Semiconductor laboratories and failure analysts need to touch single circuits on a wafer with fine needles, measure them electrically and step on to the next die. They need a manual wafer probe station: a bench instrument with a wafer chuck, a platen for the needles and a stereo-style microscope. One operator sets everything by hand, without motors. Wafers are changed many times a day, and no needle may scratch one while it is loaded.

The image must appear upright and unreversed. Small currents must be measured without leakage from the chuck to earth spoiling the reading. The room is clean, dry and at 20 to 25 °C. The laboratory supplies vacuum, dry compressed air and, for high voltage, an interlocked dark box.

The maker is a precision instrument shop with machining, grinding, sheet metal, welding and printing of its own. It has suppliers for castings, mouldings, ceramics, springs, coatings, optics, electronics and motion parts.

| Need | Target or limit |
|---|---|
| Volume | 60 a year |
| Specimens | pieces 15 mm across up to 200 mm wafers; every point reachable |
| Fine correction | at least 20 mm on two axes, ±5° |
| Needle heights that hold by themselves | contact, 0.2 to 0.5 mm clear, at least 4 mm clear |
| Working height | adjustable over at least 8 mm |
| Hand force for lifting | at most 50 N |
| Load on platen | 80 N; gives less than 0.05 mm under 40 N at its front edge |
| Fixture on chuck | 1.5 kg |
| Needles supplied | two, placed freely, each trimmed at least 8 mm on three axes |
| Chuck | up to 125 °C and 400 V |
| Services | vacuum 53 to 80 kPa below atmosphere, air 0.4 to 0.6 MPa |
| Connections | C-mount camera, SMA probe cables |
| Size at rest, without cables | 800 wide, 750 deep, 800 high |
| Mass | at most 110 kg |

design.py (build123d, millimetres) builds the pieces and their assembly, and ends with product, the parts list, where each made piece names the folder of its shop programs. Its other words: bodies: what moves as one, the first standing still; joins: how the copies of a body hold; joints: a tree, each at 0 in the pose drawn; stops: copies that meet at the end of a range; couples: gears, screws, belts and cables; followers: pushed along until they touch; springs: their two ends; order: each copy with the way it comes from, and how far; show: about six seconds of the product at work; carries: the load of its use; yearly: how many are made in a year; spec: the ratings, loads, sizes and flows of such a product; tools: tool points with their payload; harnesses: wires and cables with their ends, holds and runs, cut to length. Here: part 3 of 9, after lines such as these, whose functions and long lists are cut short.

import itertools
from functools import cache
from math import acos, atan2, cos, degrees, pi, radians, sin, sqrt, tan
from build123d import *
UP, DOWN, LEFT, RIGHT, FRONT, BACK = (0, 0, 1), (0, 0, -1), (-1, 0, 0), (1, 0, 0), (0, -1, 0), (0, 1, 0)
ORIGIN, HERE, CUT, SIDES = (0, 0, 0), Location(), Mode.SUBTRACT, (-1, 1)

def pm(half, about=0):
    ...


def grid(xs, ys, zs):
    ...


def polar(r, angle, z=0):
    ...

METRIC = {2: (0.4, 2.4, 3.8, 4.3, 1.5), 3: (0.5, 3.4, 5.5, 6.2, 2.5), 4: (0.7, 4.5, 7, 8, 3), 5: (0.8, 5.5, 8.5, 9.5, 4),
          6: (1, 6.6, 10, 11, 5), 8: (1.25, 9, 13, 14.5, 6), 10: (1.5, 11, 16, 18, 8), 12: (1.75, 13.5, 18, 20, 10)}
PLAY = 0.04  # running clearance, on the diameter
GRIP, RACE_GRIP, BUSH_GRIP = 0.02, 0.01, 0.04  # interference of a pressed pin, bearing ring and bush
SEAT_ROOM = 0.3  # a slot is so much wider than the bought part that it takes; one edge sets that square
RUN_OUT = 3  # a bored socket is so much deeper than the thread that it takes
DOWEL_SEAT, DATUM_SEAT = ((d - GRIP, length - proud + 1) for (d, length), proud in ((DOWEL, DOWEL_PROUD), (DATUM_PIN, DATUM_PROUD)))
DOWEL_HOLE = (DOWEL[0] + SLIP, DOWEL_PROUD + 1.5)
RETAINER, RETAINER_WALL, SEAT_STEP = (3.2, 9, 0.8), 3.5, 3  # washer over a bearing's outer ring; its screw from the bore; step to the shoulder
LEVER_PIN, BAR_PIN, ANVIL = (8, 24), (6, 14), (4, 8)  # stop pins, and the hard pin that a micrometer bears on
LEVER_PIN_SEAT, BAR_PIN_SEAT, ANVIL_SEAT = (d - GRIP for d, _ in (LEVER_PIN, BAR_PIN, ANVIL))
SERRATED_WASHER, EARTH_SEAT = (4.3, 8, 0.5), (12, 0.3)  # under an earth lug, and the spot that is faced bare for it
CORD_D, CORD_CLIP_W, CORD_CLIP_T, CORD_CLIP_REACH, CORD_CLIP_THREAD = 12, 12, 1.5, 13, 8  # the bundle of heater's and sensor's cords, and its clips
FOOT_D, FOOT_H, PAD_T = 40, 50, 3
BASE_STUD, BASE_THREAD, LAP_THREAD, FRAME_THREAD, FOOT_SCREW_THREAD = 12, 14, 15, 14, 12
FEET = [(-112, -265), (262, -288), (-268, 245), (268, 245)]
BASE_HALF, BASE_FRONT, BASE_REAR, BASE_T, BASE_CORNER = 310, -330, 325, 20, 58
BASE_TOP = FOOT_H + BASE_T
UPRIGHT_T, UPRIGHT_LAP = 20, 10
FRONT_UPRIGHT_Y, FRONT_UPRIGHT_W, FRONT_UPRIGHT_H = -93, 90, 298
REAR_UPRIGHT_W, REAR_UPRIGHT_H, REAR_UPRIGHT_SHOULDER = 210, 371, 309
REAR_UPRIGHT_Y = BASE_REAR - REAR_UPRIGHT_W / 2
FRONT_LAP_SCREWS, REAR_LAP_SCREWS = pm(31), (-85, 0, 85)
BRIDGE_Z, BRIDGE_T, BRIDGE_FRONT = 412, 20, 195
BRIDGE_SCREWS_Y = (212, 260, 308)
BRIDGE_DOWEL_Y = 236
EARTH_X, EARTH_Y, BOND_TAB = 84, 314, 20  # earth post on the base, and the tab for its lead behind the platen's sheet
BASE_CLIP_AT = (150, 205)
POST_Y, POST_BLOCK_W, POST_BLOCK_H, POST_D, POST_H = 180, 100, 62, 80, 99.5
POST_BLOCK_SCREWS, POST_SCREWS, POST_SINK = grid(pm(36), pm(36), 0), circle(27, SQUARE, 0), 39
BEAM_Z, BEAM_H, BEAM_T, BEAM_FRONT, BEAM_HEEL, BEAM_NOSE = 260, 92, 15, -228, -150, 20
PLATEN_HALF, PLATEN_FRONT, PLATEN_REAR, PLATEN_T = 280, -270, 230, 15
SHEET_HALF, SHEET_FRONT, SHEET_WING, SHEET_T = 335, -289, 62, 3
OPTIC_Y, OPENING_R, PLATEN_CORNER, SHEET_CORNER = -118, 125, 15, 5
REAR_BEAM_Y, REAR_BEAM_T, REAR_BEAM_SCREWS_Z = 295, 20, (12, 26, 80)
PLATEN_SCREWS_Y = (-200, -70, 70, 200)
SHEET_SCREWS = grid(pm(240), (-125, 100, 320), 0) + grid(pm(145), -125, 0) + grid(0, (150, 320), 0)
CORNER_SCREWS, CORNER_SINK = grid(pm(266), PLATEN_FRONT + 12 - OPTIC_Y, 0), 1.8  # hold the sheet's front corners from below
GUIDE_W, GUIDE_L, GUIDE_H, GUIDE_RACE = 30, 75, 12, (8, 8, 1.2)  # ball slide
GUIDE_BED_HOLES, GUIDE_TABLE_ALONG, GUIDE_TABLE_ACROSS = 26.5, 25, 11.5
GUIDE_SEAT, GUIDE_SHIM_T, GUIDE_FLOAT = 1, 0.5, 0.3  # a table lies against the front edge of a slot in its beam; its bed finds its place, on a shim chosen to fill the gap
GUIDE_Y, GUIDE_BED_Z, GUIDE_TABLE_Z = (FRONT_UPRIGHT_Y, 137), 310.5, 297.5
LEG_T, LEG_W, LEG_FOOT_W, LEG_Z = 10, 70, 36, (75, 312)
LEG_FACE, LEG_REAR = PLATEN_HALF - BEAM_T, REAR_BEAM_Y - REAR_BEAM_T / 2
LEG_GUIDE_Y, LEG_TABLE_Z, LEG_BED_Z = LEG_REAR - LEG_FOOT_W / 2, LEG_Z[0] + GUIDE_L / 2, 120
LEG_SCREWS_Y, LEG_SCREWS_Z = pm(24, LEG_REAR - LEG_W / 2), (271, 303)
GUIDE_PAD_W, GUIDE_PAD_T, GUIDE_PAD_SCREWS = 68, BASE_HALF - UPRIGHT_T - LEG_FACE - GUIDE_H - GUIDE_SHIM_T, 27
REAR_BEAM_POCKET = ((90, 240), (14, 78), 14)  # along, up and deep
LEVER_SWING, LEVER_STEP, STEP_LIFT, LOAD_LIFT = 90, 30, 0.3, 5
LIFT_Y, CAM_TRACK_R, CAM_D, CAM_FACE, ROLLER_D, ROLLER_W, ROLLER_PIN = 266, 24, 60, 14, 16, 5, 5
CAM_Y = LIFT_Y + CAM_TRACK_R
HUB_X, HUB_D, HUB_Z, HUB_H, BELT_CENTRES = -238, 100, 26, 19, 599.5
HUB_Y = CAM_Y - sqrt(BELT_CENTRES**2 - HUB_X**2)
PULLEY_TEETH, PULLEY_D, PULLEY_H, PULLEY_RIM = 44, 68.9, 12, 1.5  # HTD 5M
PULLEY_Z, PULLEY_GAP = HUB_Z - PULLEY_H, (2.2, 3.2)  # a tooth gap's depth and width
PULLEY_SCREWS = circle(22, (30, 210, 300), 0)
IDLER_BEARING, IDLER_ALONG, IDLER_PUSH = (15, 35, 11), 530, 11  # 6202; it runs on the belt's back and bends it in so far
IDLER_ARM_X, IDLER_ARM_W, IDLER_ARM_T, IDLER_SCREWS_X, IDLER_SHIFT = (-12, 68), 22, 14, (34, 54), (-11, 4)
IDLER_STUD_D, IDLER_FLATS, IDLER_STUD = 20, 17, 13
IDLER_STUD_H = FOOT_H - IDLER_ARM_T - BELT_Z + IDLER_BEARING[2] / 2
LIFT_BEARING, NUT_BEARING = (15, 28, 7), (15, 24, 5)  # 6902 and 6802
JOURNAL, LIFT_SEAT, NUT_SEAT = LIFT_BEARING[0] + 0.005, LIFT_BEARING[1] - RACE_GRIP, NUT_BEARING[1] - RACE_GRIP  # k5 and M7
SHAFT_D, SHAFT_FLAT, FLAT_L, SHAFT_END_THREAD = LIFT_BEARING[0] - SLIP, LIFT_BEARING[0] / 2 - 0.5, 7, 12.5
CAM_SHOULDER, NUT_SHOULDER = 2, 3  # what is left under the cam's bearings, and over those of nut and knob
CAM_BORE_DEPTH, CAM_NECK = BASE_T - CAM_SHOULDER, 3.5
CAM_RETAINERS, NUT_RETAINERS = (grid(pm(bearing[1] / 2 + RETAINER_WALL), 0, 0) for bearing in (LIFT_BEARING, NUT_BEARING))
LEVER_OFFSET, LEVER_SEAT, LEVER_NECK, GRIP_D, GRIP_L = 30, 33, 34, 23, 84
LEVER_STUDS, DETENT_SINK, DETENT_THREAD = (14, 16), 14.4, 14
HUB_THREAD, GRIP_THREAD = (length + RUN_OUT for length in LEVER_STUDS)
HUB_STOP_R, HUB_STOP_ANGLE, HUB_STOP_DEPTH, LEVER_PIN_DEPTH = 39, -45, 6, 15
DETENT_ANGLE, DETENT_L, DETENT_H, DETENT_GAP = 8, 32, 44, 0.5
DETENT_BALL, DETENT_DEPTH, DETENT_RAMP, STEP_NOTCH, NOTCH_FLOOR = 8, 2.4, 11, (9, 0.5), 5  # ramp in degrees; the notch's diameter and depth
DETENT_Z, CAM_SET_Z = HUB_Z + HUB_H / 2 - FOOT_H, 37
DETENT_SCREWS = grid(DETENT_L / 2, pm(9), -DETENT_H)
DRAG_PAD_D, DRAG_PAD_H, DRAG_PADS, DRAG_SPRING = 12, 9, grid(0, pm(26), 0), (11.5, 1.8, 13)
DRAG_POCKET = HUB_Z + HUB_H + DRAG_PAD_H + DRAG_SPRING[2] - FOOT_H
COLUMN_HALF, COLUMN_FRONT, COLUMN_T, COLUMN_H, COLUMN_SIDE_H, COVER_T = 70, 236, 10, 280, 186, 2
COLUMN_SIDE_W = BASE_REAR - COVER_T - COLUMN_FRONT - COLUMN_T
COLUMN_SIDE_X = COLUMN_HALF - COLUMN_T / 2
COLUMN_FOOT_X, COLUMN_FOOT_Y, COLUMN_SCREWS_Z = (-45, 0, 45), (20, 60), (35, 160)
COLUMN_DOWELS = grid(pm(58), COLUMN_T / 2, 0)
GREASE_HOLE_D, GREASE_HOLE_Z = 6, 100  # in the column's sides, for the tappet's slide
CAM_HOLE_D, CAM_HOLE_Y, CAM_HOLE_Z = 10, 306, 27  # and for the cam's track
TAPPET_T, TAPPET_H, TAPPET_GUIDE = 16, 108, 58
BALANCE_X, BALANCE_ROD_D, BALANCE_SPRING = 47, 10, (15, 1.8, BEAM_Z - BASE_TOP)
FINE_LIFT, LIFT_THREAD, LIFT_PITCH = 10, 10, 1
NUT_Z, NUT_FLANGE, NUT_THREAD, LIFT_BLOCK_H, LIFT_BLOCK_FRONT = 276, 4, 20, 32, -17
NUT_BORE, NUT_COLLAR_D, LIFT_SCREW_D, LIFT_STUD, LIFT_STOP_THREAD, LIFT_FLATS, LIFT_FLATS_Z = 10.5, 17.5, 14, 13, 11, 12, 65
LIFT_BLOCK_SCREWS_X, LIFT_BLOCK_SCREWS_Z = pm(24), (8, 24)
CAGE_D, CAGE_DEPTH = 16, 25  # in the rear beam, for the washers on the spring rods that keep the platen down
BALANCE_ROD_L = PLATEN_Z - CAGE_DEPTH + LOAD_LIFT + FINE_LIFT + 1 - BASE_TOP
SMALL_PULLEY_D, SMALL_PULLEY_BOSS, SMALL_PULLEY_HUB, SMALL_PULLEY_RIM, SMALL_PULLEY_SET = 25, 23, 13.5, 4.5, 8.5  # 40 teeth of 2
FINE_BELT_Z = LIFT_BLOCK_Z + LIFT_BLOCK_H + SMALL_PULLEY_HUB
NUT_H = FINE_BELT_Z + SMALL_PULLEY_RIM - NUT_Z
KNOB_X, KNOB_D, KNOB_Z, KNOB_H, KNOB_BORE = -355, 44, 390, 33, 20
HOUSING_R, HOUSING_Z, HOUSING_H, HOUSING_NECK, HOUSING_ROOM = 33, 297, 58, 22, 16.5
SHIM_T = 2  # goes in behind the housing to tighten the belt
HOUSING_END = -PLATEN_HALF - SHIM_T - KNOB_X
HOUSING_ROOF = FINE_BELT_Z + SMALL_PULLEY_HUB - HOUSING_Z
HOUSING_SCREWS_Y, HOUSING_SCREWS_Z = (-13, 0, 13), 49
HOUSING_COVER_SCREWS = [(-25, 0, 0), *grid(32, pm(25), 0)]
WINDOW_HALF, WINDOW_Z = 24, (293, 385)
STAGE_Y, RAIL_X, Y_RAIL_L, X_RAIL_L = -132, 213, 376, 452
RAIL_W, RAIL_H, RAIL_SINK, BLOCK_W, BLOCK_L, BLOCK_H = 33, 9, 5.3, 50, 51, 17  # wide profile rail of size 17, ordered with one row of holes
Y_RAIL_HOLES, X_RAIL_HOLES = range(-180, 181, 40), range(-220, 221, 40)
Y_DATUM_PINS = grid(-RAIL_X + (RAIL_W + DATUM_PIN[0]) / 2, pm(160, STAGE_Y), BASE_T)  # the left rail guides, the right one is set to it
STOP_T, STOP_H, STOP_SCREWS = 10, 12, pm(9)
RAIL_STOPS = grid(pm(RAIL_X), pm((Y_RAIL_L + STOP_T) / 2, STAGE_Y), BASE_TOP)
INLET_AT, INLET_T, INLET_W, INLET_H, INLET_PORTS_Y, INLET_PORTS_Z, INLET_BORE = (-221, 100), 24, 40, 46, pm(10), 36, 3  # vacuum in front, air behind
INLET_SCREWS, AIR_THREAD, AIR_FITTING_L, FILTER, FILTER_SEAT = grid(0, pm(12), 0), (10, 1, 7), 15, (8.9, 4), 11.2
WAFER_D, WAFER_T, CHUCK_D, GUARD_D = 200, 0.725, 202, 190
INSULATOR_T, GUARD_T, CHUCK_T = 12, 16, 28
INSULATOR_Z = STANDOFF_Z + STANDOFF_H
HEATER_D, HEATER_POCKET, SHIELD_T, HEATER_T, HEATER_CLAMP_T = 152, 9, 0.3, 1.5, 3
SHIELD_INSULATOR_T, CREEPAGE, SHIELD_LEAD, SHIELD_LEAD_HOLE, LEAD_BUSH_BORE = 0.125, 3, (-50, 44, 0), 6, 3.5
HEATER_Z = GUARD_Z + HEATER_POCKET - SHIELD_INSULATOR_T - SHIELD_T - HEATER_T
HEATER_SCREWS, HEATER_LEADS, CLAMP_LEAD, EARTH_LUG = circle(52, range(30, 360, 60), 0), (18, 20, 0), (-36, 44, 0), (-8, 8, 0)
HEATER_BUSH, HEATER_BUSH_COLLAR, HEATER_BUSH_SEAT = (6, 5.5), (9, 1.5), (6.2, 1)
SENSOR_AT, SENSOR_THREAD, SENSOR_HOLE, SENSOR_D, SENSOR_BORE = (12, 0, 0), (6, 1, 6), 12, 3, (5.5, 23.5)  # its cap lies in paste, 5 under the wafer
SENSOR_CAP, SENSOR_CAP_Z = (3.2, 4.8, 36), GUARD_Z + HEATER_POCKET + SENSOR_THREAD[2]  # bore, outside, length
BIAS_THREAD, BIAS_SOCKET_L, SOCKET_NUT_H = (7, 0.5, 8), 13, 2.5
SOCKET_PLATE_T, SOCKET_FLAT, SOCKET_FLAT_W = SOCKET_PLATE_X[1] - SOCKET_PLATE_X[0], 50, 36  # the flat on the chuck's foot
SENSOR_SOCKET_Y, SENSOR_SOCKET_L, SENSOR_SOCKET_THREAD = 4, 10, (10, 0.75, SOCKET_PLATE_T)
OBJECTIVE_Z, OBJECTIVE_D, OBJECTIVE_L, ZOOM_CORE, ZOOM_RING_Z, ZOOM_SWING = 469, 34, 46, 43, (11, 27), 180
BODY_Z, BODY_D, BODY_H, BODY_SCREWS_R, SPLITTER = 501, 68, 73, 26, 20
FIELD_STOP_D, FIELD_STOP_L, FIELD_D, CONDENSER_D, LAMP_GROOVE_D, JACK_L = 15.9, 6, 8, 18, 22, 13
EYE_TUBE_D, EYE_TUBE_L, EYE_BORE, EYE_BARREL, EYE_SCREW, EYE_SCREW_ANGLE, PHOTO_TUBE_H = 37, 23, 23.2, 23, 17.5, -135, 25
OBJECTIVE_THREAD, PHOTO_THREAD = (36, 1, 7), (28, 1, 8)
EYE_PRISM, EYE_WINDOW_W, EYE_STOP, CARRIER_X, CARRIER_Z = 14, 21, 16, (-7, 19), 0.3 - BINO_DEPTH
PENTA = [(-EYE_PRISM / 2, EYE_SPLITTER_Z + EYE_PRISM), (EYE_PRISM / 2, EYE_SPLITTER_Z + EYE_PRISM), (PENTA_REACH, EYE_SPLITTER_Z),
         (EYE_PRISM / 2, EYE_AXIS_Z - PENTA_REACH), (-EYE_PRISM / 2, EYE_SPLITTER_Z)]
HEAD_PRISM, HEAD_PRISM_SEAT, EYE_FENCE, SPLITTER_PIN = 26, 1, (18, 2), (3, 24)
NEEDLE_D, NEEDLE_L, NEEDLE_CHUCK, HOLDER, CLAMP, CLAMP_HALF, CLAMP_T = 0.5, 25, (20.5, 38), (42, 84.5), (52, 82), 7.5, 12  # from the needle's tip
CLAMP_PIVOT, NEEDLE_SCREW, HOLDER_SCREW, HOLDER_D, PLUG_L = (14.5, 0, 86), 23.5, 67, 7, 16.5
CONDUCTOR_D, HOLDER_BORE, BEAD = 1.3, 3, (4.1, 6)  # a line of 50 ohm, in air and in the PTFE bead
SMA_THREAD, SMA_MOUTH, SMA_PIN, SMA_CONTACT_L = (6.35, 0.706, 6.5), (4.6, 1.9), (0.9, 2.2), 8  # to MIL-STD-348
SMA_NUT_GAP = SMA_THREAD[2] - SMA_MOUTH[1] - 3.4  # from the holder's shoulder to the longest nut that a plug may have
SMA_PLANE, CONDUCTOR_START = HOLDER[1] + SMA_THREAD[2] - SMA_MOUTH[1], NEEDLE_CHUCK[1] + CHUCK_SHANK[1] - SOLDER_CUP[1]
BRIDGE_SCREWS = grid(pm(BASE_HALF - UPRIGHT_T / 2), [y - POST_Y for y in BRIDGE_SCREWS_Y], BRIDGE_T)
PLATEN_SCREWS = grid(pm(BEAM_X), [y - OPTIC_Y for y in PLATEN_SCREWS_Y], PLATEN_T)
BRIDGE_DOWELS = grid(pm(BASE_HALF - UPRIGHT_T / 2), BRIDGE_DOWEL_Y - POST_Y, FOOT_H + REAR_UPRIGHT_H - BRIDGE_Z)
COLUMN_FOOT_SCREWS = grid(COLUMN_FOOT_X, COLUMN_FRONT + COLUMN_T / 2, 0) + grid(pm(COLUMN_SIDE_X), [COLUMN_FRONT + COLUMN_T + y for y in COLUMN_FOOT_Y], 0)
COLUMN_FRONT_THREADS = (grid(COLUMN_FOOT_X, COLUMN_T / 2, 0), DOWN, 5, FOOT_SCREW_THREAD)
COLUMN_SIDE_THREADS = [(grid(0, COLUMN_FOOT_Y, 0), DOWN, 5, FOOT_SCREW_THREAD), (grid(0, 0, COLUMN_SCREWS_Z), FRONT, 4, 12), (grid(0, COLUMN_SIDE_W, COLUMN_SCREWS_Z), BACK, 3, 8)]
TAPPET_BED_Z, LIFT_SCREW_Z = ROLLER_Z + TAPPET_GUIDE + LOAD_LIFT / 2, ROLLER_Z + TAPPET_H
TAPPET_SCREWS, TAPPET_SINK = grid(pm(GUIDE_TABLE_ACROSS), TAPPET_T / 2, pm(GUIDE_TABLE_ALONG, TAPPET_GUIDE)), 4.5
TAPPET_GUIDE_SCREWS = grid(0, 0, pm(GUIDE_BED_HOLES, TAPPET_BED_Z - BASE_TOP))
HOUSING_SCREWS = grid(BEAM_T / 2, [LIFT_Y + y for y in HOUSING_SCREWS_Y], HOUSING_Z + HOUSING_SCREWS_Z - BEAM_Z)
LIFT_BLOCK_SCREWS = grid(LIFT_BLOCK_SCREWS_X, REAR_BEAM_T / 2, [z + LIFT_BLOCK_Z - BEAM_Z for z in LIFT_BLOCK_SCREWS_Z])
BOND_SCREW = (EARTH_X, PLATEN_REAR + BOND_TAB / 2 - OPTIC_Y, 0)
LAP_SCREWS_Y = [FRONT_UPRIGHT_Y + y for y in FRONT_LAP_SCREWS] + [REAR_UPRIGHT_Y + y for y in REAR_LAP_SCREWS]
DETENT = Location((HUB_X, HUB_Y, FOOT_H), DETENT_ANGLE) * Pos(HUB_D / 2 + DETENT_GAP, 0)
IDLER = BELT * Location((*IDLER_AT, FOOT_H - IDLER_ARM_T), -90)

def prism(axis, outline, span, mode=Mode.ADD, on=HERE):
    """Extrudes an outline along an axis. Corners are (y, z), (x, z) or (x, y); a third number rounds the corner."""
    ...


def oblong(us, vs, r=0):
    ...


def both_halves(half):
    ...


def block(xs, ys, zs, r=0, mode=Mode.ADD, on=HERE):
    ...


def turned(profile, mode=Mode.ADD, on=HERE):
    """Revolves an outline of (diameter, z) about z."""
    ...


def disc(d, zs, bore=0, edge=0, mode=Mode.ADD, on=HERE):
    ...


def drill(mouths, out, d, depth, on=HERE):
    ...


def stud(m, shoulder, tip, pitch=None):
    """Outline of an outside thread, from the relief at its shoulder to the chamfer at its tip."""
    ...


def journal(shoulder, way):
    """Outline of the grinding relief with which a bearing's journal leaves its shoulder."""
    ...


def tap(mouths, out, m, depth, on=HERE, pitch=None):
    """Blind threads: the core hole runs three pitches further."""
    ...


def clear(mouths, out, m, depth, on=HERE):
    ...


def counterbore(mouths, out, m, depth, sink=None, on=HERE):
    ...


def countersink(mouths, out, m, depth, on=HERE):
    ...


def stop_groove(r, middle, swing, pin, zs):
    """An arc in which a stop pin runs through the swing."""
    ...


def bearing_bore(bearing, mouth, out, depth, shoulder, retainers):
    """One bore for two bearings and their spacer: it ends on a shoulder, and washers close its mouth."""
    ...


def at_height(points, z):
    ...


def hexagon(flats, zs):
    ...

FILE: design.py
def heater_layer(thickness, margin=0):
    """A disc of the heater pack, with holes for the screws' bushes and the sensor."""
    disc(HEATER_D - 2 * margin, (0, thickness))
    drill([SENSOR_AT], DOWN, SENSOR_HOLE + 2 * margin, thickness)
    drill(HEATER_SCREWS, DOWN, HEATER_BUSH_SEAT[0] + 2 * margin, thickness)


def make_heater():
    with BuildPart() as part:
        heater_layer(HEATER_T)
        drill([SHIELD_LEAD], DOWN, SHIELD_LEAD_HOLE, HEATER_T)
        disc(7, (INSULATOR_Z - HEATER_Z, 0), on=Pos(HEATER_LEADS))  # ceramic sleeve of the leads
    return part.part


@cache
def make_heater_bush():
    """Keeps a screw of the guard plate off the earthed clamp, and centres the pack."""
    (d, length), (collar, height) = HEATER_BUSH, HEATER_BUSH_COLLAR
    with BuildPart() as part:
        turned([(3.2, -height), (collar, -height), (collar, 0), (d, 0), (d, length), (3.2, length)])
    return part.part


def make_chuck_sensor():
    """Screws into the guard plate, so that its steel sheath carries the guard up round the element."""
    low, tip = -HEATER_POCKET - INSULATOR_T, SENSOR_THREAD[2] + SENSOR_CAP[2] - 1.2
    with BuildPart() as part:
        disc(SENSOR_D, (0, tip), edge=0.5)
        disc(SENSOR_THREAD[0], (0, SENSOR_THREAD[2]))
        disc(8, (low, 0))
        hexagon(9, (low - 5, low))
    return part.part


def make_sensor_cap():
    """Insulates the sensor's sheath from the chuck top."""
    bore, d, length = SENSOR_CAP
    with BuildPart() as part:
        turned([(bore, 0), (d, 0), (d, length - 0.5), (d - 1, length), (0, length), (0, length - 1), (bore, length - 1)])
    return part.part


def make_sensor_socket():
    with BuildPart() as part:
        disc(SENSOR_SOCKET_THREAD[0], (-SOCKET_PLATE_T, 0))
        hexagon(13, (0, 3))
        disc(8, (3, SENSOR_SOCKET_L), bore=6)
        disc(4.5, (3, SENSOR_SOCKET_L))  # the four contacts
    return part.part


def make_heater_socket():
    with BuildPart() as part:
        disc(16, (-SOCKET_PLATE_T, 0))
        hexagon(18, (0, 3))
        disc(12, (3, 12), bore=9)
        disc(7, (3, 12))  # the five contacts
    return part.part


@cache
def make_bias_socket():
    """Triaxial: the guard's sleeve lies between the pin and the earthed shell."""
    (d, _, length), tail = BIAS_THREAD, -BIAS_SOCKET_L
    with BuildPart() as part:
        turned([(0, tail), (3.5, tail), (3.5, -length), (d, -length), (d, 0), (9, 0), (9, 1), (8, 1.5), (5, 1.5), (5, -6), (3, -6), (3, -1), (2.4, -1), (2.4, -6), (0.7, -6), (0.7, -2), (0, -2)])
    return part.part


@cache
def make_socket_nut():
    with BuildPart() as part:
        hexagon(9, (0, SOCKET_NUT_H))
        Hole(BIAS_THREAD[0] / 2)
    return part.part


def make_wafer():
    with BuildPart() as part:
        disc(WAFER_D, (0, WAFER_T))
        prism("Z", [(0, 1 - WAFER_D / 2), (-2, -1 - WAFER_D / 2), (2, -1 - WAFER_D / 2)], (0, WAFER_T), CUT)
    return part.part


def make_objective():
    d, end, top, (low, high), (thread, _, length) = OBJECTIVE_D, -OBJECTIVE_L, BODY_Z - OBJECTIVE_Z, ZOOM_RING_Z, OBJECTIVE_THREAD
    with BuildPart() as part:
        turned([(0, end + 2), (24, end + 2), (26, end), (d - 2, end), (d, end + 1), (d, end + 3), (d + 1, end + 3), (d + 1, end + 8), (d, end + 8), (d, 0),
                (42, 0), (45, 1.5), (45, low), (ZOOM_CORE, low), (ZOOM_CORE, high), (48, high), (48, top), (thread, top), (thread, top + length), (22, top + length), (22, top), (0, top)])
    return part.part


def make_zoom_ring():
    bore, low, high = ZOOM_CORE + PLAY, ZOOM_RING_Z[0] + PLAY, ZOOM_RING_Z[1] - PLAY
    with BuildPart() as part:
        turned([(bore, low), (45, low), (50, low + 2), (50, high - 1), (48, high), (bore, high)])
    return part.part


@cache
def make_eyepiece():
    with BuildPart() as part:
        turned([(0, -EYE_BARREL), (EYE_BORE - PLAY, -EYE_BARREL), (EYE_BORE - PLAY, 0), (25, 0), (25, 9), (29, 10), (29, 16), (27, 17), (20, 17), (18, 14), (0, 14)])
    return part.part


@cache
def make_lens(d, thickness):
    with BuildPart() as part:
        with BuildSketch(Plane.XZ):
            with BuildLine():
                Polyline((0, thickness + 1.5), (0, 0), (d / 2, 0), (d / 2, thickness))
                TangentArc((0, thickness + 1.5), (d / 2, thickness), tangent=(1, 0))
            make_face()
        revolve(axis=Axis.Z)
    return part.part


def make_cube(side):
    with BuildPart() as part:
        block(pm(side / 2), pm(side / 2), (0, side))
    return part.part


def make_head_prism():
    half = HEAD_PRISM / 2
    with BuildPart() as part:
        prism("X", [(-half, 0), (half, 0), (half, 32), (-half, 32), (-24, half)], pm(half))
    return part.part


@cache
def make_eye_prism():
    """About the eyepiece's axis; the beam enters along x and leaves along z."""
    with BuildPart() as part:
        prism("Y", PENTA, pm(EYE_PRISM / 2))
    return part.part


def make_lamp_jack():
    with BuildPart() as part:
        turned([(0, -JACK_L), (6.5, -JACK_L), (6.5, -8), (8, -8), (8, 0), (10, 0), (10, 2), (5.6, 2), (5.6, -9), (2, -9), (2, 1), (0, 1)])
    return part.part


@cache
def make_needle():
    with BuildPart() as part:
        turned([(0, 0), (0.05, 0), (NEEDLE_D, 3), (NEEDLE_D, NEEDLE_L), (0, NEEDLE_L)])
    return part.part


@cache
def make_probe_contact():
    ends = (SMA_PLANE - SMA_CONTACT_L, SMA_PLANE)
    with BuildPart() as part:
        disc(CONDUCTOR_D, ends)
        for z, out in zip(ends, (DOWN, UP)):
            drill([(0, 0, z)], out, SMA_PIN[0], SMA_PIN[1] + 0.8)
    return part.part


@cache
def make_probe_plug():
    (d, _, end), (sleeve, depth), (pin, length) = SMA_THREAD, SMA_MOUTH, SMA_PIN
    face = end - depth
    with BuildPart() as part:
        turned([(d, SMA_NUT_GAP), (11, SMA_NUT_GAP), (11, PLUG_L - 5), (7, PLUG_L), (0, PLUG_L), (0, face - length), (pin, face - length), (pin, face), (sleeve - PLAY, face), (sleeve - PLAY, end), (d, end)])
    return part.part

# ---------------------------------------------------------------- base and frame

def make_base():
    lap = BASE_HALF - UPRIGHT_LAP
    with BuildPart() as part:
        prism("Z", both_halves([(BASE_HALF, BASE_FRONT, BASE_CORNER), (BASE_HALF, BASE_REAR)]), (0, BASE_T))
        chamfer(part.edges().group_by(Axis.Z)[-1], 0.8)
        for side in SIDES:
            for y, width in ((FRONT_UPRIGHT_Y, FRONT_UPRIGHT_W), (REAR_UPRIGHT_Y, REAR_UPRIGHT_W)):
                block((side * lap, side * BASE_HALF), pm(width / 2 + 0.05, y), (0, BASE_T), mode=CUT)
                corners = [v for v in pm(width / 2 - 3.95, y) if v < BASE_REAR - 10]
                drill(grid(side * lap, corners, BASE_T), UP, 8, BASE_T)  # corner reliefs
            tap(grid(side * lap, LAP_SCREWS_Y, BASE_T / 2), (side, 0, 0), 6, LAP_THREAD)
        tap(at_height([*FEET, (HUB_X, HUB_Y)], 0), DOWN, 8, BASE_THREAD)
        # Stage rails and their stops
        tap(grid(pm(RAIL_X), [STAGE_Y + v for v in Y_RAIL_HOLES], BASE_T), UP, 4, 10)
        tap([(x + u, y, BASE_T) for x, y, _ in RAIL_STOPS for u in STOP_SCREWS], UP, 3, 9)
        drill(Y_DATUM_PINS, UP, *DATUM_SEAT)
        # Lever stop and brake, detent post, idler, cam bearings, column, inlet block, cord clip and earth post
        drill([polar(HUB_STOP_R, HUB_STOP_ANGLE)], DOWN, LEVER_PIN_SEAT, LEVER_PIN_DEPTH, Pos(HUB_X, HUB_Y))
        drill(DRAG_PADS, DOWN, DRAG_PAD_D, DRAG_POCKET, Pos(HUB_X, HUB_Y))
        tap(at_height(DETENT_SCREWS, -FOOT_H), DOWN, 4, 12, DETENT)
        tap(grid(IDLER_SCREWS_X, 0, IDLER_ARM_T - FOOT_H), DOWN, 5, FOOT_SCREW_THREAD, IDLER)
        bearing_bore(LIFT_BEARING, (0, CAM_Y, BASE_T), UP, CAM_BORE_DEPTH, CAM_SHOULDER, CAM_RETAINERS)
        drill(COLUMN_DOWELS, UP, *DOWEL_SEAT, Pos(0, COLUMN_FRONT, BASE_T))
        counterbore(COLUMN_FOOT_SCREWS, DOWN, 5, BASE_T)
        counterbore(INLET_SCREWS, DOWN, 5, BASE_T, on=Pos(INLET_AT))
        tap(grid(pm(BALANCE_X), REAR_BEAM_Y, BASE_T), UP, 6, BASE_THREAD)
        tap([(*BASE_CLIP_AT, BASE_T)], UP, 4, CORD_CLIP_THREAD)
        tap([(EARTH_X, EARTH_Y, BASE_T)], UP, 4, 9)
        drill([(EARTH_X, EARTH_Y, BASE_T)], UP, *EARTH_SEAT)
    return part.part


@cache
def make_foot():
    height = FOOT_H - PAD_T
    with BuildPart() as part:
        disc(FOOT_D, (0, height), edge=1)
        turned([(0, height), *stud(8, height, height + BASE_STUD), (0, height + BASE_STUD)])  # M8 stud
    return part.part


def upright_lap(width, screws_y, inward):
    block((inward * UPRIGHT_LAP, inward * UPRIGHT_T), pm(width / 2), (0, BASE_T), mode=CUT)
    counterbore(grid(0, screws_y, BASE_T / 2), (-inward, 0, 0), 6, UPRIGHT_LAP)


def guide_seat(y, top, inward):
    """The slot and the screw holes for a slide's bed; the slot is open at the top, where the platen goes in."""
    span = (GUIDE_BED_Z - GUIDE_L / 2 - FOOT_H - 6, top + 10)
    prism("X", oblong(pm(GUIDE_RACE[0] + GUIDE_FLOAT, y), span, 5.5), (inward * (UPRIGHT_T - GUIDE_SEAT - GUIDE_SHIM_T), inward * UPRIGHT_T), CUT)
    counterbore(grid(0, y, pm(GUIDE_BED_HOLES, GUIDE_BED_Z - FOOT_H)), (-inward, 0, 0), 4, UPRIGHT_T)


@cache
def make_front_upright():
    half, top = FRONT_UPRIGHT_W / 2, FRONT_UPRIGHT_H
    with BuildPart() as part:
        prism("X", both_halves([(half, 0), (half, top - 4), (half - 4, top)]), (0, UPRIGHT_T))
        upright_lap(FRONT_UPRIGHT_W, FRONT_LAP_SCREWS, 1)
        guide_seat(0, top, 1)
    return part.part


def rear_upright(inward):
    half, top = REAR_UPRIGHT_W / 2, REAR_UPRIGHT_H
    prism("X", [(-half, 0), (half, 0), (half, top), (BRIDGE_FRONT - REAR_UPRIGHT_Y, top), (-half, REAR_UPRIGHT_SHOULDER)], (0, inward * UPRIGHT_T))
    upright_lap(REAR_UPRIGHT_W, REAR_LAP_SCREWS, inward)
    guide_seat(GUIDE_Y[1] - REAR_UPRIGHT_Y, top, inward)
    tap(grid(inward * UPRIGHT_T, pm(GUIDE_PAD_SCREWS, LEG_GUIDE_Y - REAR_UPRIGHT_Y), LEG_BED_Z - FOOT_H), (inward, 0, 0), 5, FRAME_THREAD)
    tap([(inward * UPRIGHT_T / 2, y - REAR_UPRIGHT_Y, top) for y in BRIDGE_SCREWS_Y], UP, 6, FRAME_THREAD)
    drill([(inward * UPRIGHT_T / 2, BRIDGE_DOWEL_Y - REAR_UPRIGHT_Y, top)], UP, *DOWEL_SEAT)


def make_left_rear_upright():
    with BuildPart() as part:
        rear_upright(1)
        prism("X", oblong(pm(WINDOW_HALF, LIFT_Y - REAR_UPRIGHT_Y), [z - FOOT_H for z in WINDOW_Z], 3.5), (0, UPRIGHT_T), CUT)
    return part.part


def make_right_rear_upright():
    with BuildPart() as part:
        rear_upright(-1)
    return part.part


def make_bridge():
    """About the post's axis."""
    inner, front, nose = BASE_HALF - UPRIGHT_T, BRIDGE_FRONT - POST_Y, POST_BLOCK_W / 2
    with BuildPart() as part:
        prism("Z", both_halves([(nose, -nose), (inner - 5, front, 20), (BASE_HALF, front), (BASE_HALF, BASE_REAR - POST_Y)]), (0, BRIDGE_T))
        for side in SIDES:
            block((side * (inner - 0.05), side * BASE_HALF), (0, BASE_REAR - POST_Y), (0, FOOT_H + REAR_UPRIGHT_H - BRIDGE_Z), mode=CUT)
        counterbore(BRIDGE_SCREWS, UP, 6, BRIDGE_T)
        drill(BRIDGE_DOWELS, DOWN, *DOWEL_HOLE)
        counterbore(POST_BLOCK_SCREWS, DOWN, 8, BRIDGE_T)
    return part.part


# ---------------------------------------------------------------- quick lift

def make_hub_stud():
    top = FOOT_H - HUB_Z
    with BuildPart() as part:
        turned([(0, 0), (JOURNAL - 1, 0), (JOURNAL, 0.5), *journal(HUB_H, -1)[::-1], (19, HUB_H), (19, HUB_H + 0.5), (28, HUB_H + 0.5), (28, top),
                *stud(8, top, top + BASE_STUD), (0, top + BASE_STUD)])
        for side in SIDES:
            block((side * 12, side * 15), pm(15), (HUB_H, top), mode=CUT)  # spanner flats
        tap([ORIGIN], DOWN, 6, SHAFT_END_THREAD)
    return part.part


def make_lever_hub():
    with BuildPart() as part:
        disc(HUB_D, (0, HUB_H), edge=1.5)
        drill([ORIGIN], DOWN, LIFT_BEARING[1] - SEAT_STEP, HUB_H)
        for z, out in ((0, DOWN), (HUB_H, UP)):
            drill([(0, 0, z)], out, LIFT_SEAT, LIFT_BEARING[2])
        drill([(-HUB_D / 2, LEVER_OFFSET, HUB_H / 2)], LEFT, 15, HUB_D / 2 - LEVER_SEAT)
        tap([(-LEVER_SEAT, LEVER_OFFSET, HUB_H / 2)], LEFT, 10, HUB_THREAD)
        tap(PULLEY_SCREWS, DOWN, 4, 10)
        stop_groove(HUB_STOP_R, HUB_STOP_ANGLE - LEVER_SWING / 2, LEVER_SWING, LEVER_PIN[0], (HUB_H - HUB_STOP_DEPTH, HUB_H))
        # A notch for stepping; at contact and at loading the ball runs down a ramp and holds the hub against its stop
        notch, depth = STEP_NOTCH
        drill([polar((HUB_D + notch) / 2 - depth, DETENT_ANGLE - LEVER_STEP, HUB_H)], UP, notch, HUB_H - NOTCH_FLOOR)
        with BuildSketch(Plane.XY.offset(NOTCH_FLOOR)):
            for end, way in ((DETENT_ANGLE, -1), (DETENT_ANGLE - LEVER_SWING, 1)):
                with BuildLine() as path:
                    ThreePointArc(*(polar((HUB_D + DETENT_BALL) / 2 - DETENT_DEPTH * (1 - k), end + way * DETENT_RAMP * k) for k in (-0.1, 0.5, 1.2)))
                SlotArc(path.edges()[0], DETENT_BALL)
        extrude(amount=HUB_H, dir=UP, mode=CUT)
    return part.part


def make_lever_rod():
    start, end = -LEVER_STUDS[0], LEVER_NECK + LEVER_STUDS[1]
    with BuildPart() as part:
        turned([(0, start), *stud(10, 0, start)[::-1], (14, 0), (14, 14), (20, 17), (20, LEVER_NECK), *stud(10, LEVER_NECK, end), (0, end)])
    return part.part


def make_lever_grip():
    with BuildPart() as part:
        disc(GRIP_D, (0, GRIP_L), edge=1.5)
        tap([ORIGIN], DOWN, 10, GRIP_THREAD)
    return part.part


def toothed_wheel(bore):
    disc(PULLEY_D, (PULLEY_RIM, PULLEY_H), bore)
    with BuildSketch(Plane.XY.offset(PULLEY_RIM)) as gaps:
        with PolarLocations(PULLEY_D / 2, PULLEY_TEETH):
            SlotOverall(2 * PULLEY_GAP[0], PULLEY_GAP[1])
    extrude(gaps.sketch, PULLEY_H - PULLEY_RIM, mode=CUT)
    disc(PULLEY_D + 3, (0, PULLEY_RIM), bore)


def make_lever_pulley():
    with BuildPart() as part:
        toothed_wheel(25)
        counterbore(PULLEY_SCREWS, DOWN, 4, PULLEY_H)
    return part.part


def make_cam_pulley():
    bore, neck, top = LIFT_BEARING[0], FOOT_H - PULLEY_Z - 2, FOOT_H + CAM_SHOULDER - PULLEY_Z
    with BuildPart() as part:
        toothed_wheel(bore)
        turned([(bore, PULLEY_H), (30, PULLEY_H), (30, neck), (19, neck), (19, top), (bore, top)])
        drill([(15, 0, CAM_SET_Z - PULLEY_Z)], RIGHT, 5, 10)
    return part.part


def make_idler_arm():
    """Slides under the base, x away from the belt."""
    start, end = (x + shift for x, shift in zip(IDLER_SCREWS_X, IDLER_SHIFT))
    with BuildPart() as part:
        block(IDLER_ARM_X, pm(IDLER_ARM_W / 2), (0, IDLER_ARM_T), 4)
        with BuildSketch():
            with Locations(((start + end) / 2, 0)):
                SlotCenterToCenter(end - start, METRIC[5][1] + 0.3)
        extrude(amount=IDLER_ARM_T, mode=CUT)
        drill([ORIGIN], DOWN, 8, IDLER_ARM_T)
    return part.part


def make_idler_stud():
    seat, top = IDLER_BEARING[2], IDLER_STUD_H
    with BuildPart() as part:
        turned([(0, 0), (JOURNAL - 1, 0), (JOURNAL, 0.5), *journal(seat, -1)[::-1], (IDLER_STUD_D, seat), (IDLER_STUD_D, top), *stud(8, top, top + IDLER_STUD), (0, top + IDLER_STUD)])
        for side in SIDES:
            block((side * IDLER_FLATS / 2, side * IDLER_STUD_D), pm(IDLER_STUD_D), (top - FLAT_L, top), mode=CUT)  # spanner flats
        tap([ORIGIN], DOWN, 6, SHAFT_END_THREAD)
    return part.part


def outer_spacer(bearing, depth):
    """Lies between the outer rings of two bearings that fill a bore of this depth."""
    _, outside, width = bearing
    disc(outside - 0.1, (0, depth - 2 * width), outside - SEAT_STEP, 0.2)


def make_cam_spacer():
    with BuildPart() as part:
        outer_spacer(LIFT_BEARING, CAM_BORE_DEPTH)
    return part.part


def inner_spacer(bearing, depth):
    """Lies between the inner rings, so that neither the press nor the end screw loads the balls."""
    bore, _, width = bearing
    disc(NUT_COLLAR_D, (0, depth - 2 * width), bore + 0.1, 0.2)


def make_hub_sleeve():
    with BuildPart() as part:
        inner_spacer(LIFT_BEARING, HUB_H)
    return part.part


def make_cam_sleeve():
    with BuildPart() as part:
        inner_spacer(LIFT_BEARING, CAM_BORE_DEPTH)
    return part.part


@cache
def make_drag_pad():
    with BuildPart() as part:
        disc(DRAG_PAD_D - 0.1, (0, DRAG_PAD_H), edge=0.3)
    return part.part


def make_detent_post():
    """Hangs under the base; x points away from the hub."""
    with BuildPart() as part:
        block((0, DETENT_L), pm(15), (-DETENT_H, 0), 6)
        drill([(0, 0, DETENT_Z)], LEFT, DETENT_BALL + 0.1, DETENT_L)
        tap([(DETENT_L, 0, DETENT_Z)], RIGHT, 10, DETENT_THREAD)
        counterbore(DETENT_SCREWS, DOWN, 4, DETENT_H, DETENT_SINK)
    return part.part


def make_lift_cam():
    """Face cam with three dwells, in one with its shaft; z = 0 is the top of the base."""
    end, r = PULLEY_Z - BASE_TOP, CAM_D / 2
    top = CAM_FACE + LOAD_LIFT
    with BuildPart() as part:
        turned([(0, end), (SHAFT_D - 1, end), (SHAFT_D, end + 0.5), (SHAFT_D, -BASE_T), (JOURNAL, -BASE_T), *journal(0, -1)[::-1],
                (19, 0), (19, CAM_NECK), (CAM_D, CAM_NECK), (CAM_D, top), (0, top)])
        prism("Y", [(r, top), (r, CAM_FACE), (13, CAM_FACE), (9, CAM_FACE + STEP_LIFT), (3.5, CAM_FACE + STEP_LIFT, 10), (-14, top)], pm(r), CUT)
        block((SHAFT_FLAT, SHAFT_D), pm(5), pm(FLAT_L / 2, CAM_SET_Z - BASE_TOP), mode=CUT)
        tap([(0, 0, end)], DOWN, 6, SHAFT_END_THREAD)
    return part.part


def make_tappet():
    """About the roller's centre."""
    half = GUIDE_W / 2
    with BuildPart() as part:
        prism("Y", both_halves([(3, -4.5), (half, 8), (half, TAPPET_H)]), pm(TAPPET_T / 2))
        block(pm(half), pm(ROLLER_W / 2 + 0.5), (-5, 9), mode=CUT)
        drill([(0, TAPPET_T / 2, 0)], BACK, ROLLER_PIN - GRIP, TAPPET_T)
        counterbore(TAPPET_SCREWS, BACK, 3, TAPPET_T, TAPPET_SINK)
        tap([(0, 0, TAPPET_H)], UP, 8, LIFT_STUD + RUN_OUT)
    return part.part


def make_column_front():
    with BuildPart() as part:
        block(pm(COLUMN_HALF), (0, COLUMN_T), (0, COLUMN_H))
        tap(*COLUMN_FRONT_THREADS)
        drill(COLUMN_DOWELS, DOWN, *DOWEL_HOLE)
        counterbore(grid(pm(COLUMN_SIDE_X), 0, COLUMN_SCREWS_Z), FRONT, 4, COLUMN_T)
        counterbore(TAPPET_GUIDE_SCREWS, FRONT, 4, COLUMN_T)
    return part.part


@cache
def make_column_side():
    with BuildPart() as part:
        block(pm(COLUMN_T / 2), (0, COLUMN_SIDE_W), (0, COLUMN_SIDE_H))
        for threads in COLUMN_SIDE_THREADS:
            tap(*threads)
        drill([(COLUMN_T / 2, LIFT_Y - COLUMN_FRONT - COLUMN_T, GREASE_HOLE_Z)], RIGHT, GREASE_HOLE_D, COLUMN_T)
        drill([(COLUMN_T / 2, CAM_HOLE_Y - COLUMN_FRONT - COLUMN_T, CAM_HOLE_Z)], RIGHT, CAM_HOLE_D, COLUMN_T)
    return part.part


def make_column_cover():
    with BuildPart() as part:
        block(pm(COLUMN_HALF), (0, COLUMN_SIDE_H), (0, COVER_T), 2)
        clear(grid(pm(COLUMN_SIDE_X), COLUMN_SCREWS_Z, COVER_T), UP, 3, COVER_T)
    return part.part


@cache
def make_spring_rod():
    """Longer than its spring when free."""
    top = BALANCE_ROD_L
    with BuildPart() as part:
        turned([(0, -BASE_STUD), *stud(6, 0, -BASE_STUD)[::-1], (BALANCE_ROD_D, 0), (BALANCE_ROD_D, top - 3), (BALANCE_ROD_D - 2, top), (0, top)])
        tap([(0, 0, top)], UP, 5, LIFT_STOP_THREAD)
    return part.part


# ---------------------------------------------------------------- fine lift and platen

def make_lift_screw():
    shoulder = NUT_Z - LIFT_SCREW_Z
    top = shoulder + NUT_H + FINE_LIFT
    with BuildPart() as part:
        turned([(0, -LIFT_STUD), *stud(8, 0, -LIFT_STUD)[::-1], (LIFT_SCREW_D, 0), (LIFT_SCREW_D, shoulder), *stud(LIFT_THREAD, shoulder, top, LIFT_PITCH), (0, top)])
        for side in SIDES:
            block((side * LIFT_FLATS / 2, side * LIFT_SCREW_D), pm(7), pm(5, LIFT_FLATS_Z), mode=CUT)  # spanner flats
        tap([(0, 0, top)], UP, 5, LIFT_STOP_THREAD)
    return part.part


def make_lift_nut():
    seated = NUT_FLANGE + LIFT_BLOCK_H
    with BuildPart() as part:
        turned([(LIFT_THREAD, 0), (NUT_COLLAR_D, 0), (NUT_COLLAR_D, NUT_FLANGE), (JOURNAL, NUT_FLANGE), (JOURNAL, seated - 0.5), (SHAFT_D, seated), (SHAFT_D, NUT_H - 0.5),
                (SHAFT_D - 1, NUT_H), (NUT_BORE, NUT_H), (NUT_BORE, NUT_THREAD), (LIFT_THREAD, NUT_THREAD)])
        block((SHAFT_FLAT, SHAFT_D), pm(5), pm(FLAT_L / 2, FINE_BELT_Z - SMALL_PULLEY_SET - NUT_Z), mode=CUT)
    return part.part


def make_lift_block():
    rear = REAR_BEAM_Y - REAR_BEAM_T / 2 - LIFT_Y
    with BuildPart() as part:
        block(pm(32), (LIFT_BLOCK_FRONT, rear), (0, LIFT_BLOCK_H))
        bearing_bore(NUT_BEARING, ORIGIN, DOWN, LIFT_BLOCK_H - NUT_SHOULDER, NUT_SHOULDER, NUT_RETAINERS)
        tap(grid(LIFT_BLOCK_SCREWS_X, rear, LIFT_BLOCK_SCREWS_Z), BACK, 5, FOOT_SCREW_THREAD)
    return part.part


def make_nut_spacer():
    with BuildPart() as part:
        outer_spacer(NUT_BEARING, LIFT_BLOCK_H - NUT_SHOULDER)
    return part.part


def make_knob_spacer():
    with BuildPart() as part:
        outer_spacer(NUT_BEARING, HOUSING_H - HOUSING_ROOF - NUT_SHOULDER)
    return part.part


def make_nut_sleeve():
    with BuildPart() as part:
        inner_spacer(NUT_BEARING, LIFT_BLOCK_H - NUT_SHOULDER)
    return part.part


def make_knob_sleeve():
    with BuildPart() as part:
        inner_spacer(NUT_BEARING, HOUSING_H - HOUSING_ROOF - NUT_SHOULDER)
    return part.part


def make_pulley_spacer():
    """Reaches through the lift block's shoulder, from the pulley to the inner ring."""
    with BuildPart() as part:
        disc(NUT_COLLAR_D, (0, NUT_SHOULDER), NUT_BEARING[0] + 0.1, 0.2)
    return part.part


def housing_outline(zs):
    r, neck, step = HOUSING_R, HOUSING_NECK, -BASE_HALF - KNOB_X - 2
    prism("Z", [(0, -r), (step, -r), (step, -neck, 5.5), (HOUSING_END, -neck), (HOUSING_END, neck), (step, neck, 5.5), (step, r), (0, r)], zs)
    disc(2 * r, zs)


def make_knob_housing():
    """About the knob's axis; the belt runs in the hollow underside."""
    with BuildPart() as part:
        housing_outline((0, HOUSING_H))
        block((0, HOUSING_END), pm(HOUSING_ROOM), (0, HOUSING_ROOF), mode=CUT)
        drill([ORIGIN], DOWN, 2 * HOUSING_ROOM, HOUSING_ROOF)
        bearing_bore(NUT_BEARING, (0, 0, HOUSING_ROOF), DOWN, HOUSING_H - HOUSING_ROOF - NUT_SHOULDER, NUT_SHOULDER, NUT_RETAINERS[1:])
        drill([(0, HOUSING_R, FINE_BELT_Z + SMALL_PULLEY_SET - HOUSING_Z)], BACK, 5, HOUSING_R - 10)  # for the pulley's key
        tap(grid(HOUSING_END, HOUSING_SCREWS_Y, HOUSING_SCREWS_Z), RIGHT, 4, 11)
        tap(HOUSING_COVER_SCREWS, DOWN, 3, 8)
    return part.part


def make_housing_cover():
    with BuildPart() as part:
        housing_outline((0, COVER_T))
        clear(HOUSING_COVER_SCREWS, DOWN, 3, COVER_T)
    return part.part


def make_housing_shim():
    """Drops over the belt and the housing's screws."""
    with BuildPart() as part:
        block(pm(HOUSING_NECK), (0, HOUSING_H), (0, SHIM_T), 1)
        block(pm(HOUSING_ROOM), (0, HOUSING_ROOF), (0, SHIM_T), mode=CUT)
        with BuildSketch():
            with Locations([(y, HOUSING_ROOF) for y in HOUSING_SCREWS_Y]):
                SlotCenterToCenter(2 * (HOUSING_SCREWS_Z - HOUSING_ROOF), METRIC[4][1], rotation=90)
        extrude(amount=SHIM_T, mode=CUT)
    return part.part


def make_knob_shaft():
    """z = 0 is the top of the housing."""
    zero = HOUSING_Z + HOUSING_H
    low, top = FINE_BELT_Z - SMALL_PULLEY_RIM - zero, KNOB_Z + KNOB_BORE - zero
    seated = HOUSING_ROOF - HOUSING_H
    with BuildPart() as part:
        turned([(0, low), (SHAFT_D - 1, low), (SHAFT_D, low + 0.5), (SHAFT_D, seated), (JOURNAL, seated), *journal(-NUT_SHOULDER, -1)[::-1],
                (NUT_COLLAR_D, -NUT_SHOULDER), (NUT_COLLAR_D, 2), (SHAFT_D, 2), (SHAFT_D, top - 0.5), (SHAFT_D - 1, top), (0, top)])
        for z in (FINE_BELT_Z + SMALL_PULLEY_SET, KNOB_Z + KNOB_BORE / 2):
            block(pm(5), (SHAFT_FLAT, SHAFT_D), pm(FLAT_L / 2, z - zero), mode=CUT)
    return part.part


def make_lift_knob():
    with BuildPart() as part:
        disc(KNOB_D, (0, KNOB_H), edge=1)
        drill([ORIGIN], DOWN, NUT_BEARING[0], KNOB_BORE)
        drill([(0, KNOB_D / 2, KNOB_BORE / 2)], BACK, 5, KNOB_D / 2 - 5)
    return part.part


def side_beam(side):
    out, rear = (side, 0, 0), REAR_BEAM_Y + REAR_BEAM_T / 2
    prism("X", [(BEAM_HEEL, 0), (rear, 0), (rear, BEAM_H), (BEAM_FRONT, BEAM_H), (BEAM_FRONT, BEAM_H - BEAM_NOSE)], pm(BEAM_T / 2))
    for y in GUIDE_Y:
        block((side * (BEAM_T / 2 - GUIDE_SEAT), side * BEAM_T / 2), (y - GUIDE_W / 2, y + GUIDE_W / 2 + SEAT_ROOM), (0, BEAM_H), mode=CUT)
    counterbore(guide_table_screws(side), (-side, 0, 0), 3, BEAM_T)
    counterbore(grid(side * BEAM_T / 2, REAR_BEAM_Y, REAR_BEAM_SCREWS_Z), out, 6, BEAM_T)
    tap(grid(0, PLATEN_SCREWS_Y, BEAM_H), UP, 6, FRAME_THREAD)
    drill(grid(side * BEAM_T / 2, LEG_SCREWS_Y, [z - BEAM_Z for z in LEG_SCREWS_Z]), out, 6, BEAM_T)


def guide_table_screws(side):
    return [p for y in GUIDE_Y for p in grid(-side * BEAM_T / 2, pm(GUIDE_TABLE_ACROSS, y), pm(GUIDE_TABLE_ALONG, GUIDE_TABLE_Z - BEAM_Z))]


def make_left_beam():
    with BuildPart() as part:
        side_beam(-1)
        prism("X", oblong(pm(HOUSING_ROOM, LIFT_Y), pm(9, FINE_BELT_Z - BEAM_Z), 3.5), pm(BEAM_T / 2), CUT)  # belt window
        counterbore(HOUSING_SCREWS, RIGHT, 4, BEAM_T)
    return part.part


def make_right_beam():
    with BuildPart() as part:
        side_beam(1)
    return part.part


def make_rear_beam():
    half, ((inner, outer), heights, depth) = PLATEN_HALF - BEAM_T, REAR_BEAM_POCKET
    with BuildPart() as part:
        block(pm(half), pm(REAR_BEAM_T / 2), (0, BEAM_H))
        for side in SIDES:
            tap(grid(side * half, 0, REAR_BEAM_SCREWS_Z), (side, 0, 0), 6, FRAME_THREAD)
            prism("Y", oblong((side * inner, side * outer), heights, 10), (REAR_BEAM_T / 2 - depth, REAR_BEAM_T / 2), CUT)
        counterbore(LIFT_BLOCK_SCREWS, BACK, 5, REAR_BEAM_T)
        drill(grid(pm(BALANCE_X), 0, 0), DOWN, BALANCE_ROD_D + 1, BEAM_H)
        drill(grid(pm(BALANCE_X), 0, BEAM_H), UP, CAGE_D, CAGE_DEPTH)
    return part.part


def leg_screws(side):
    return grid(-side * LEG_T / 2, LEG_SCREWS_Y, LEG_SCREWS_Z)


def leg_table_screws(side):
    return grid(-side * LEG_T / 2, pm(GUIDE_TABLE_ACROSS, LEG_GUIDE_Y), pm(GUIDE_TABLE_ALONG, LEG_TABLE_Z))


@cache
def make_beam_leg():
    (low, top), front, ankle = LEG_Z, LEG_REAR - LEG_W, LEG_REAR - LEG_FOOT_W
    with BuildPart() as part:
        prism("X", [(ankle, low, 3), (LEG_REAR, low, 3), (LEG_REAR, top, 3), (front, top, 3), (front, BEAM_Z - 20, 20), (ankle, low + GUIDE_L, 20)], pm(LEG_T / 2))
        clear(leg_screws(1), LEFT, 6, LEG_T)
        clear(leg_table_screws(1), LEFT, 3, LEG_T)
    return part.part


@cache
def make_guide_pad():
    """Carries the bed of a leg's slide on the rear upright; it is tightened last, with the platen level."""
    with BuildPart() as part:
        block(pm(GUIDE_L / 2), pm(GUIDE_PAD_W / 2), (0, GUIDE_PAD_T), 24)
        counterbore(grid(pm(GUIDE_BED_HOLES), 0, 0), DOWN, 4, GUIDE_PAD_T)
        drill(grid(0, pm(GUIDE_PAD_SCREWS), 0), DOWN, METRIC[5][1] + GUIDE_FLOAT, GUIDE_PAD_T)
    return part.part


@cache
def make_guide_shim():
    with BuildPart() as part:
        block(pm(GUIDE_L / 2), pm(GUIDE_RACE[0]), (0, GUIDE_SHIM_T), 2)
        clear(grid(pm(GUIDE_BED_HOLES), 0, 0), DOWN, 5, GUIDE_SHIM_T)
    return part.part


def platen_outline(front, right_side, thickness):
    """Open toward the front, round the chuck."""
    prism("Z", both_halves([(OPENING_R, 0), (OPENING_R, front, SHEET_CORNER), *right_side]), (0, thickness))
    drill([ORIGIN], DOWN, 2 * OPENING_R, thickness)


def make_platen_plate():
    """About the optical axis."""
    front, rear = (y - OPTIC_Y for y in (PLATEN_FRONT, PLATEN_REAR))
    with BuildPart() as part:
        platen_outline(front, [(PLATEN_HALF, y, PLATEN_CORNER) for y in (front, rear)], PLATEN_T)
        counterbore(PLATEN_SCREWS, UP, 6, PLATEN_T)
        counterbore(CORNER_SCREWS, DOWN, 4, PLATEN_T, CORNER_SINK)
        tap(at_height(SHEET_SCREWS, PLATEN_T), UP, 3, 9)
    return part.part

def make_platen_sheet():
    front, wing, rear = (y - OPTIC_Y for y in (SHEET_FRONT, SHEET_WING, PLATEN_REAR))
    r = SHEET_CORNER
    with BuildPart() as part:
        platen_outline(front, [(SHEET_HALF, front, r), (SHEET_HALF, wing, r), (PLATEN_HALF, wing, r), (PLATEN_HALF, rear, PLATEN_CORNER)], SHEET_T)
        countersink(at_height(SHEET_SCREWS, SHEET_T), UP, 3, SHEET_T)
        block(pm(BOND_TAB / 2, EARTH_X), pm(BOND_TAB, rear), (0, SHEET_T), r)
        drill([BOND_SCREW, *CORNER_SCREWS], DOWN, 4, SHEET_T)
    return part.part


# ---------------------------------------------------------------- coarse stage

@cache
def make_rail_stop():
    with BuildPart() as part:
        block(pm(RAIL_W / 2), pm(STOP_T / 2), (0, STOP_H), 1)
        counterbore(grid(STOP_SCREWS, 0, STOP_H), UP, 3, STOP_H)
    return part.part
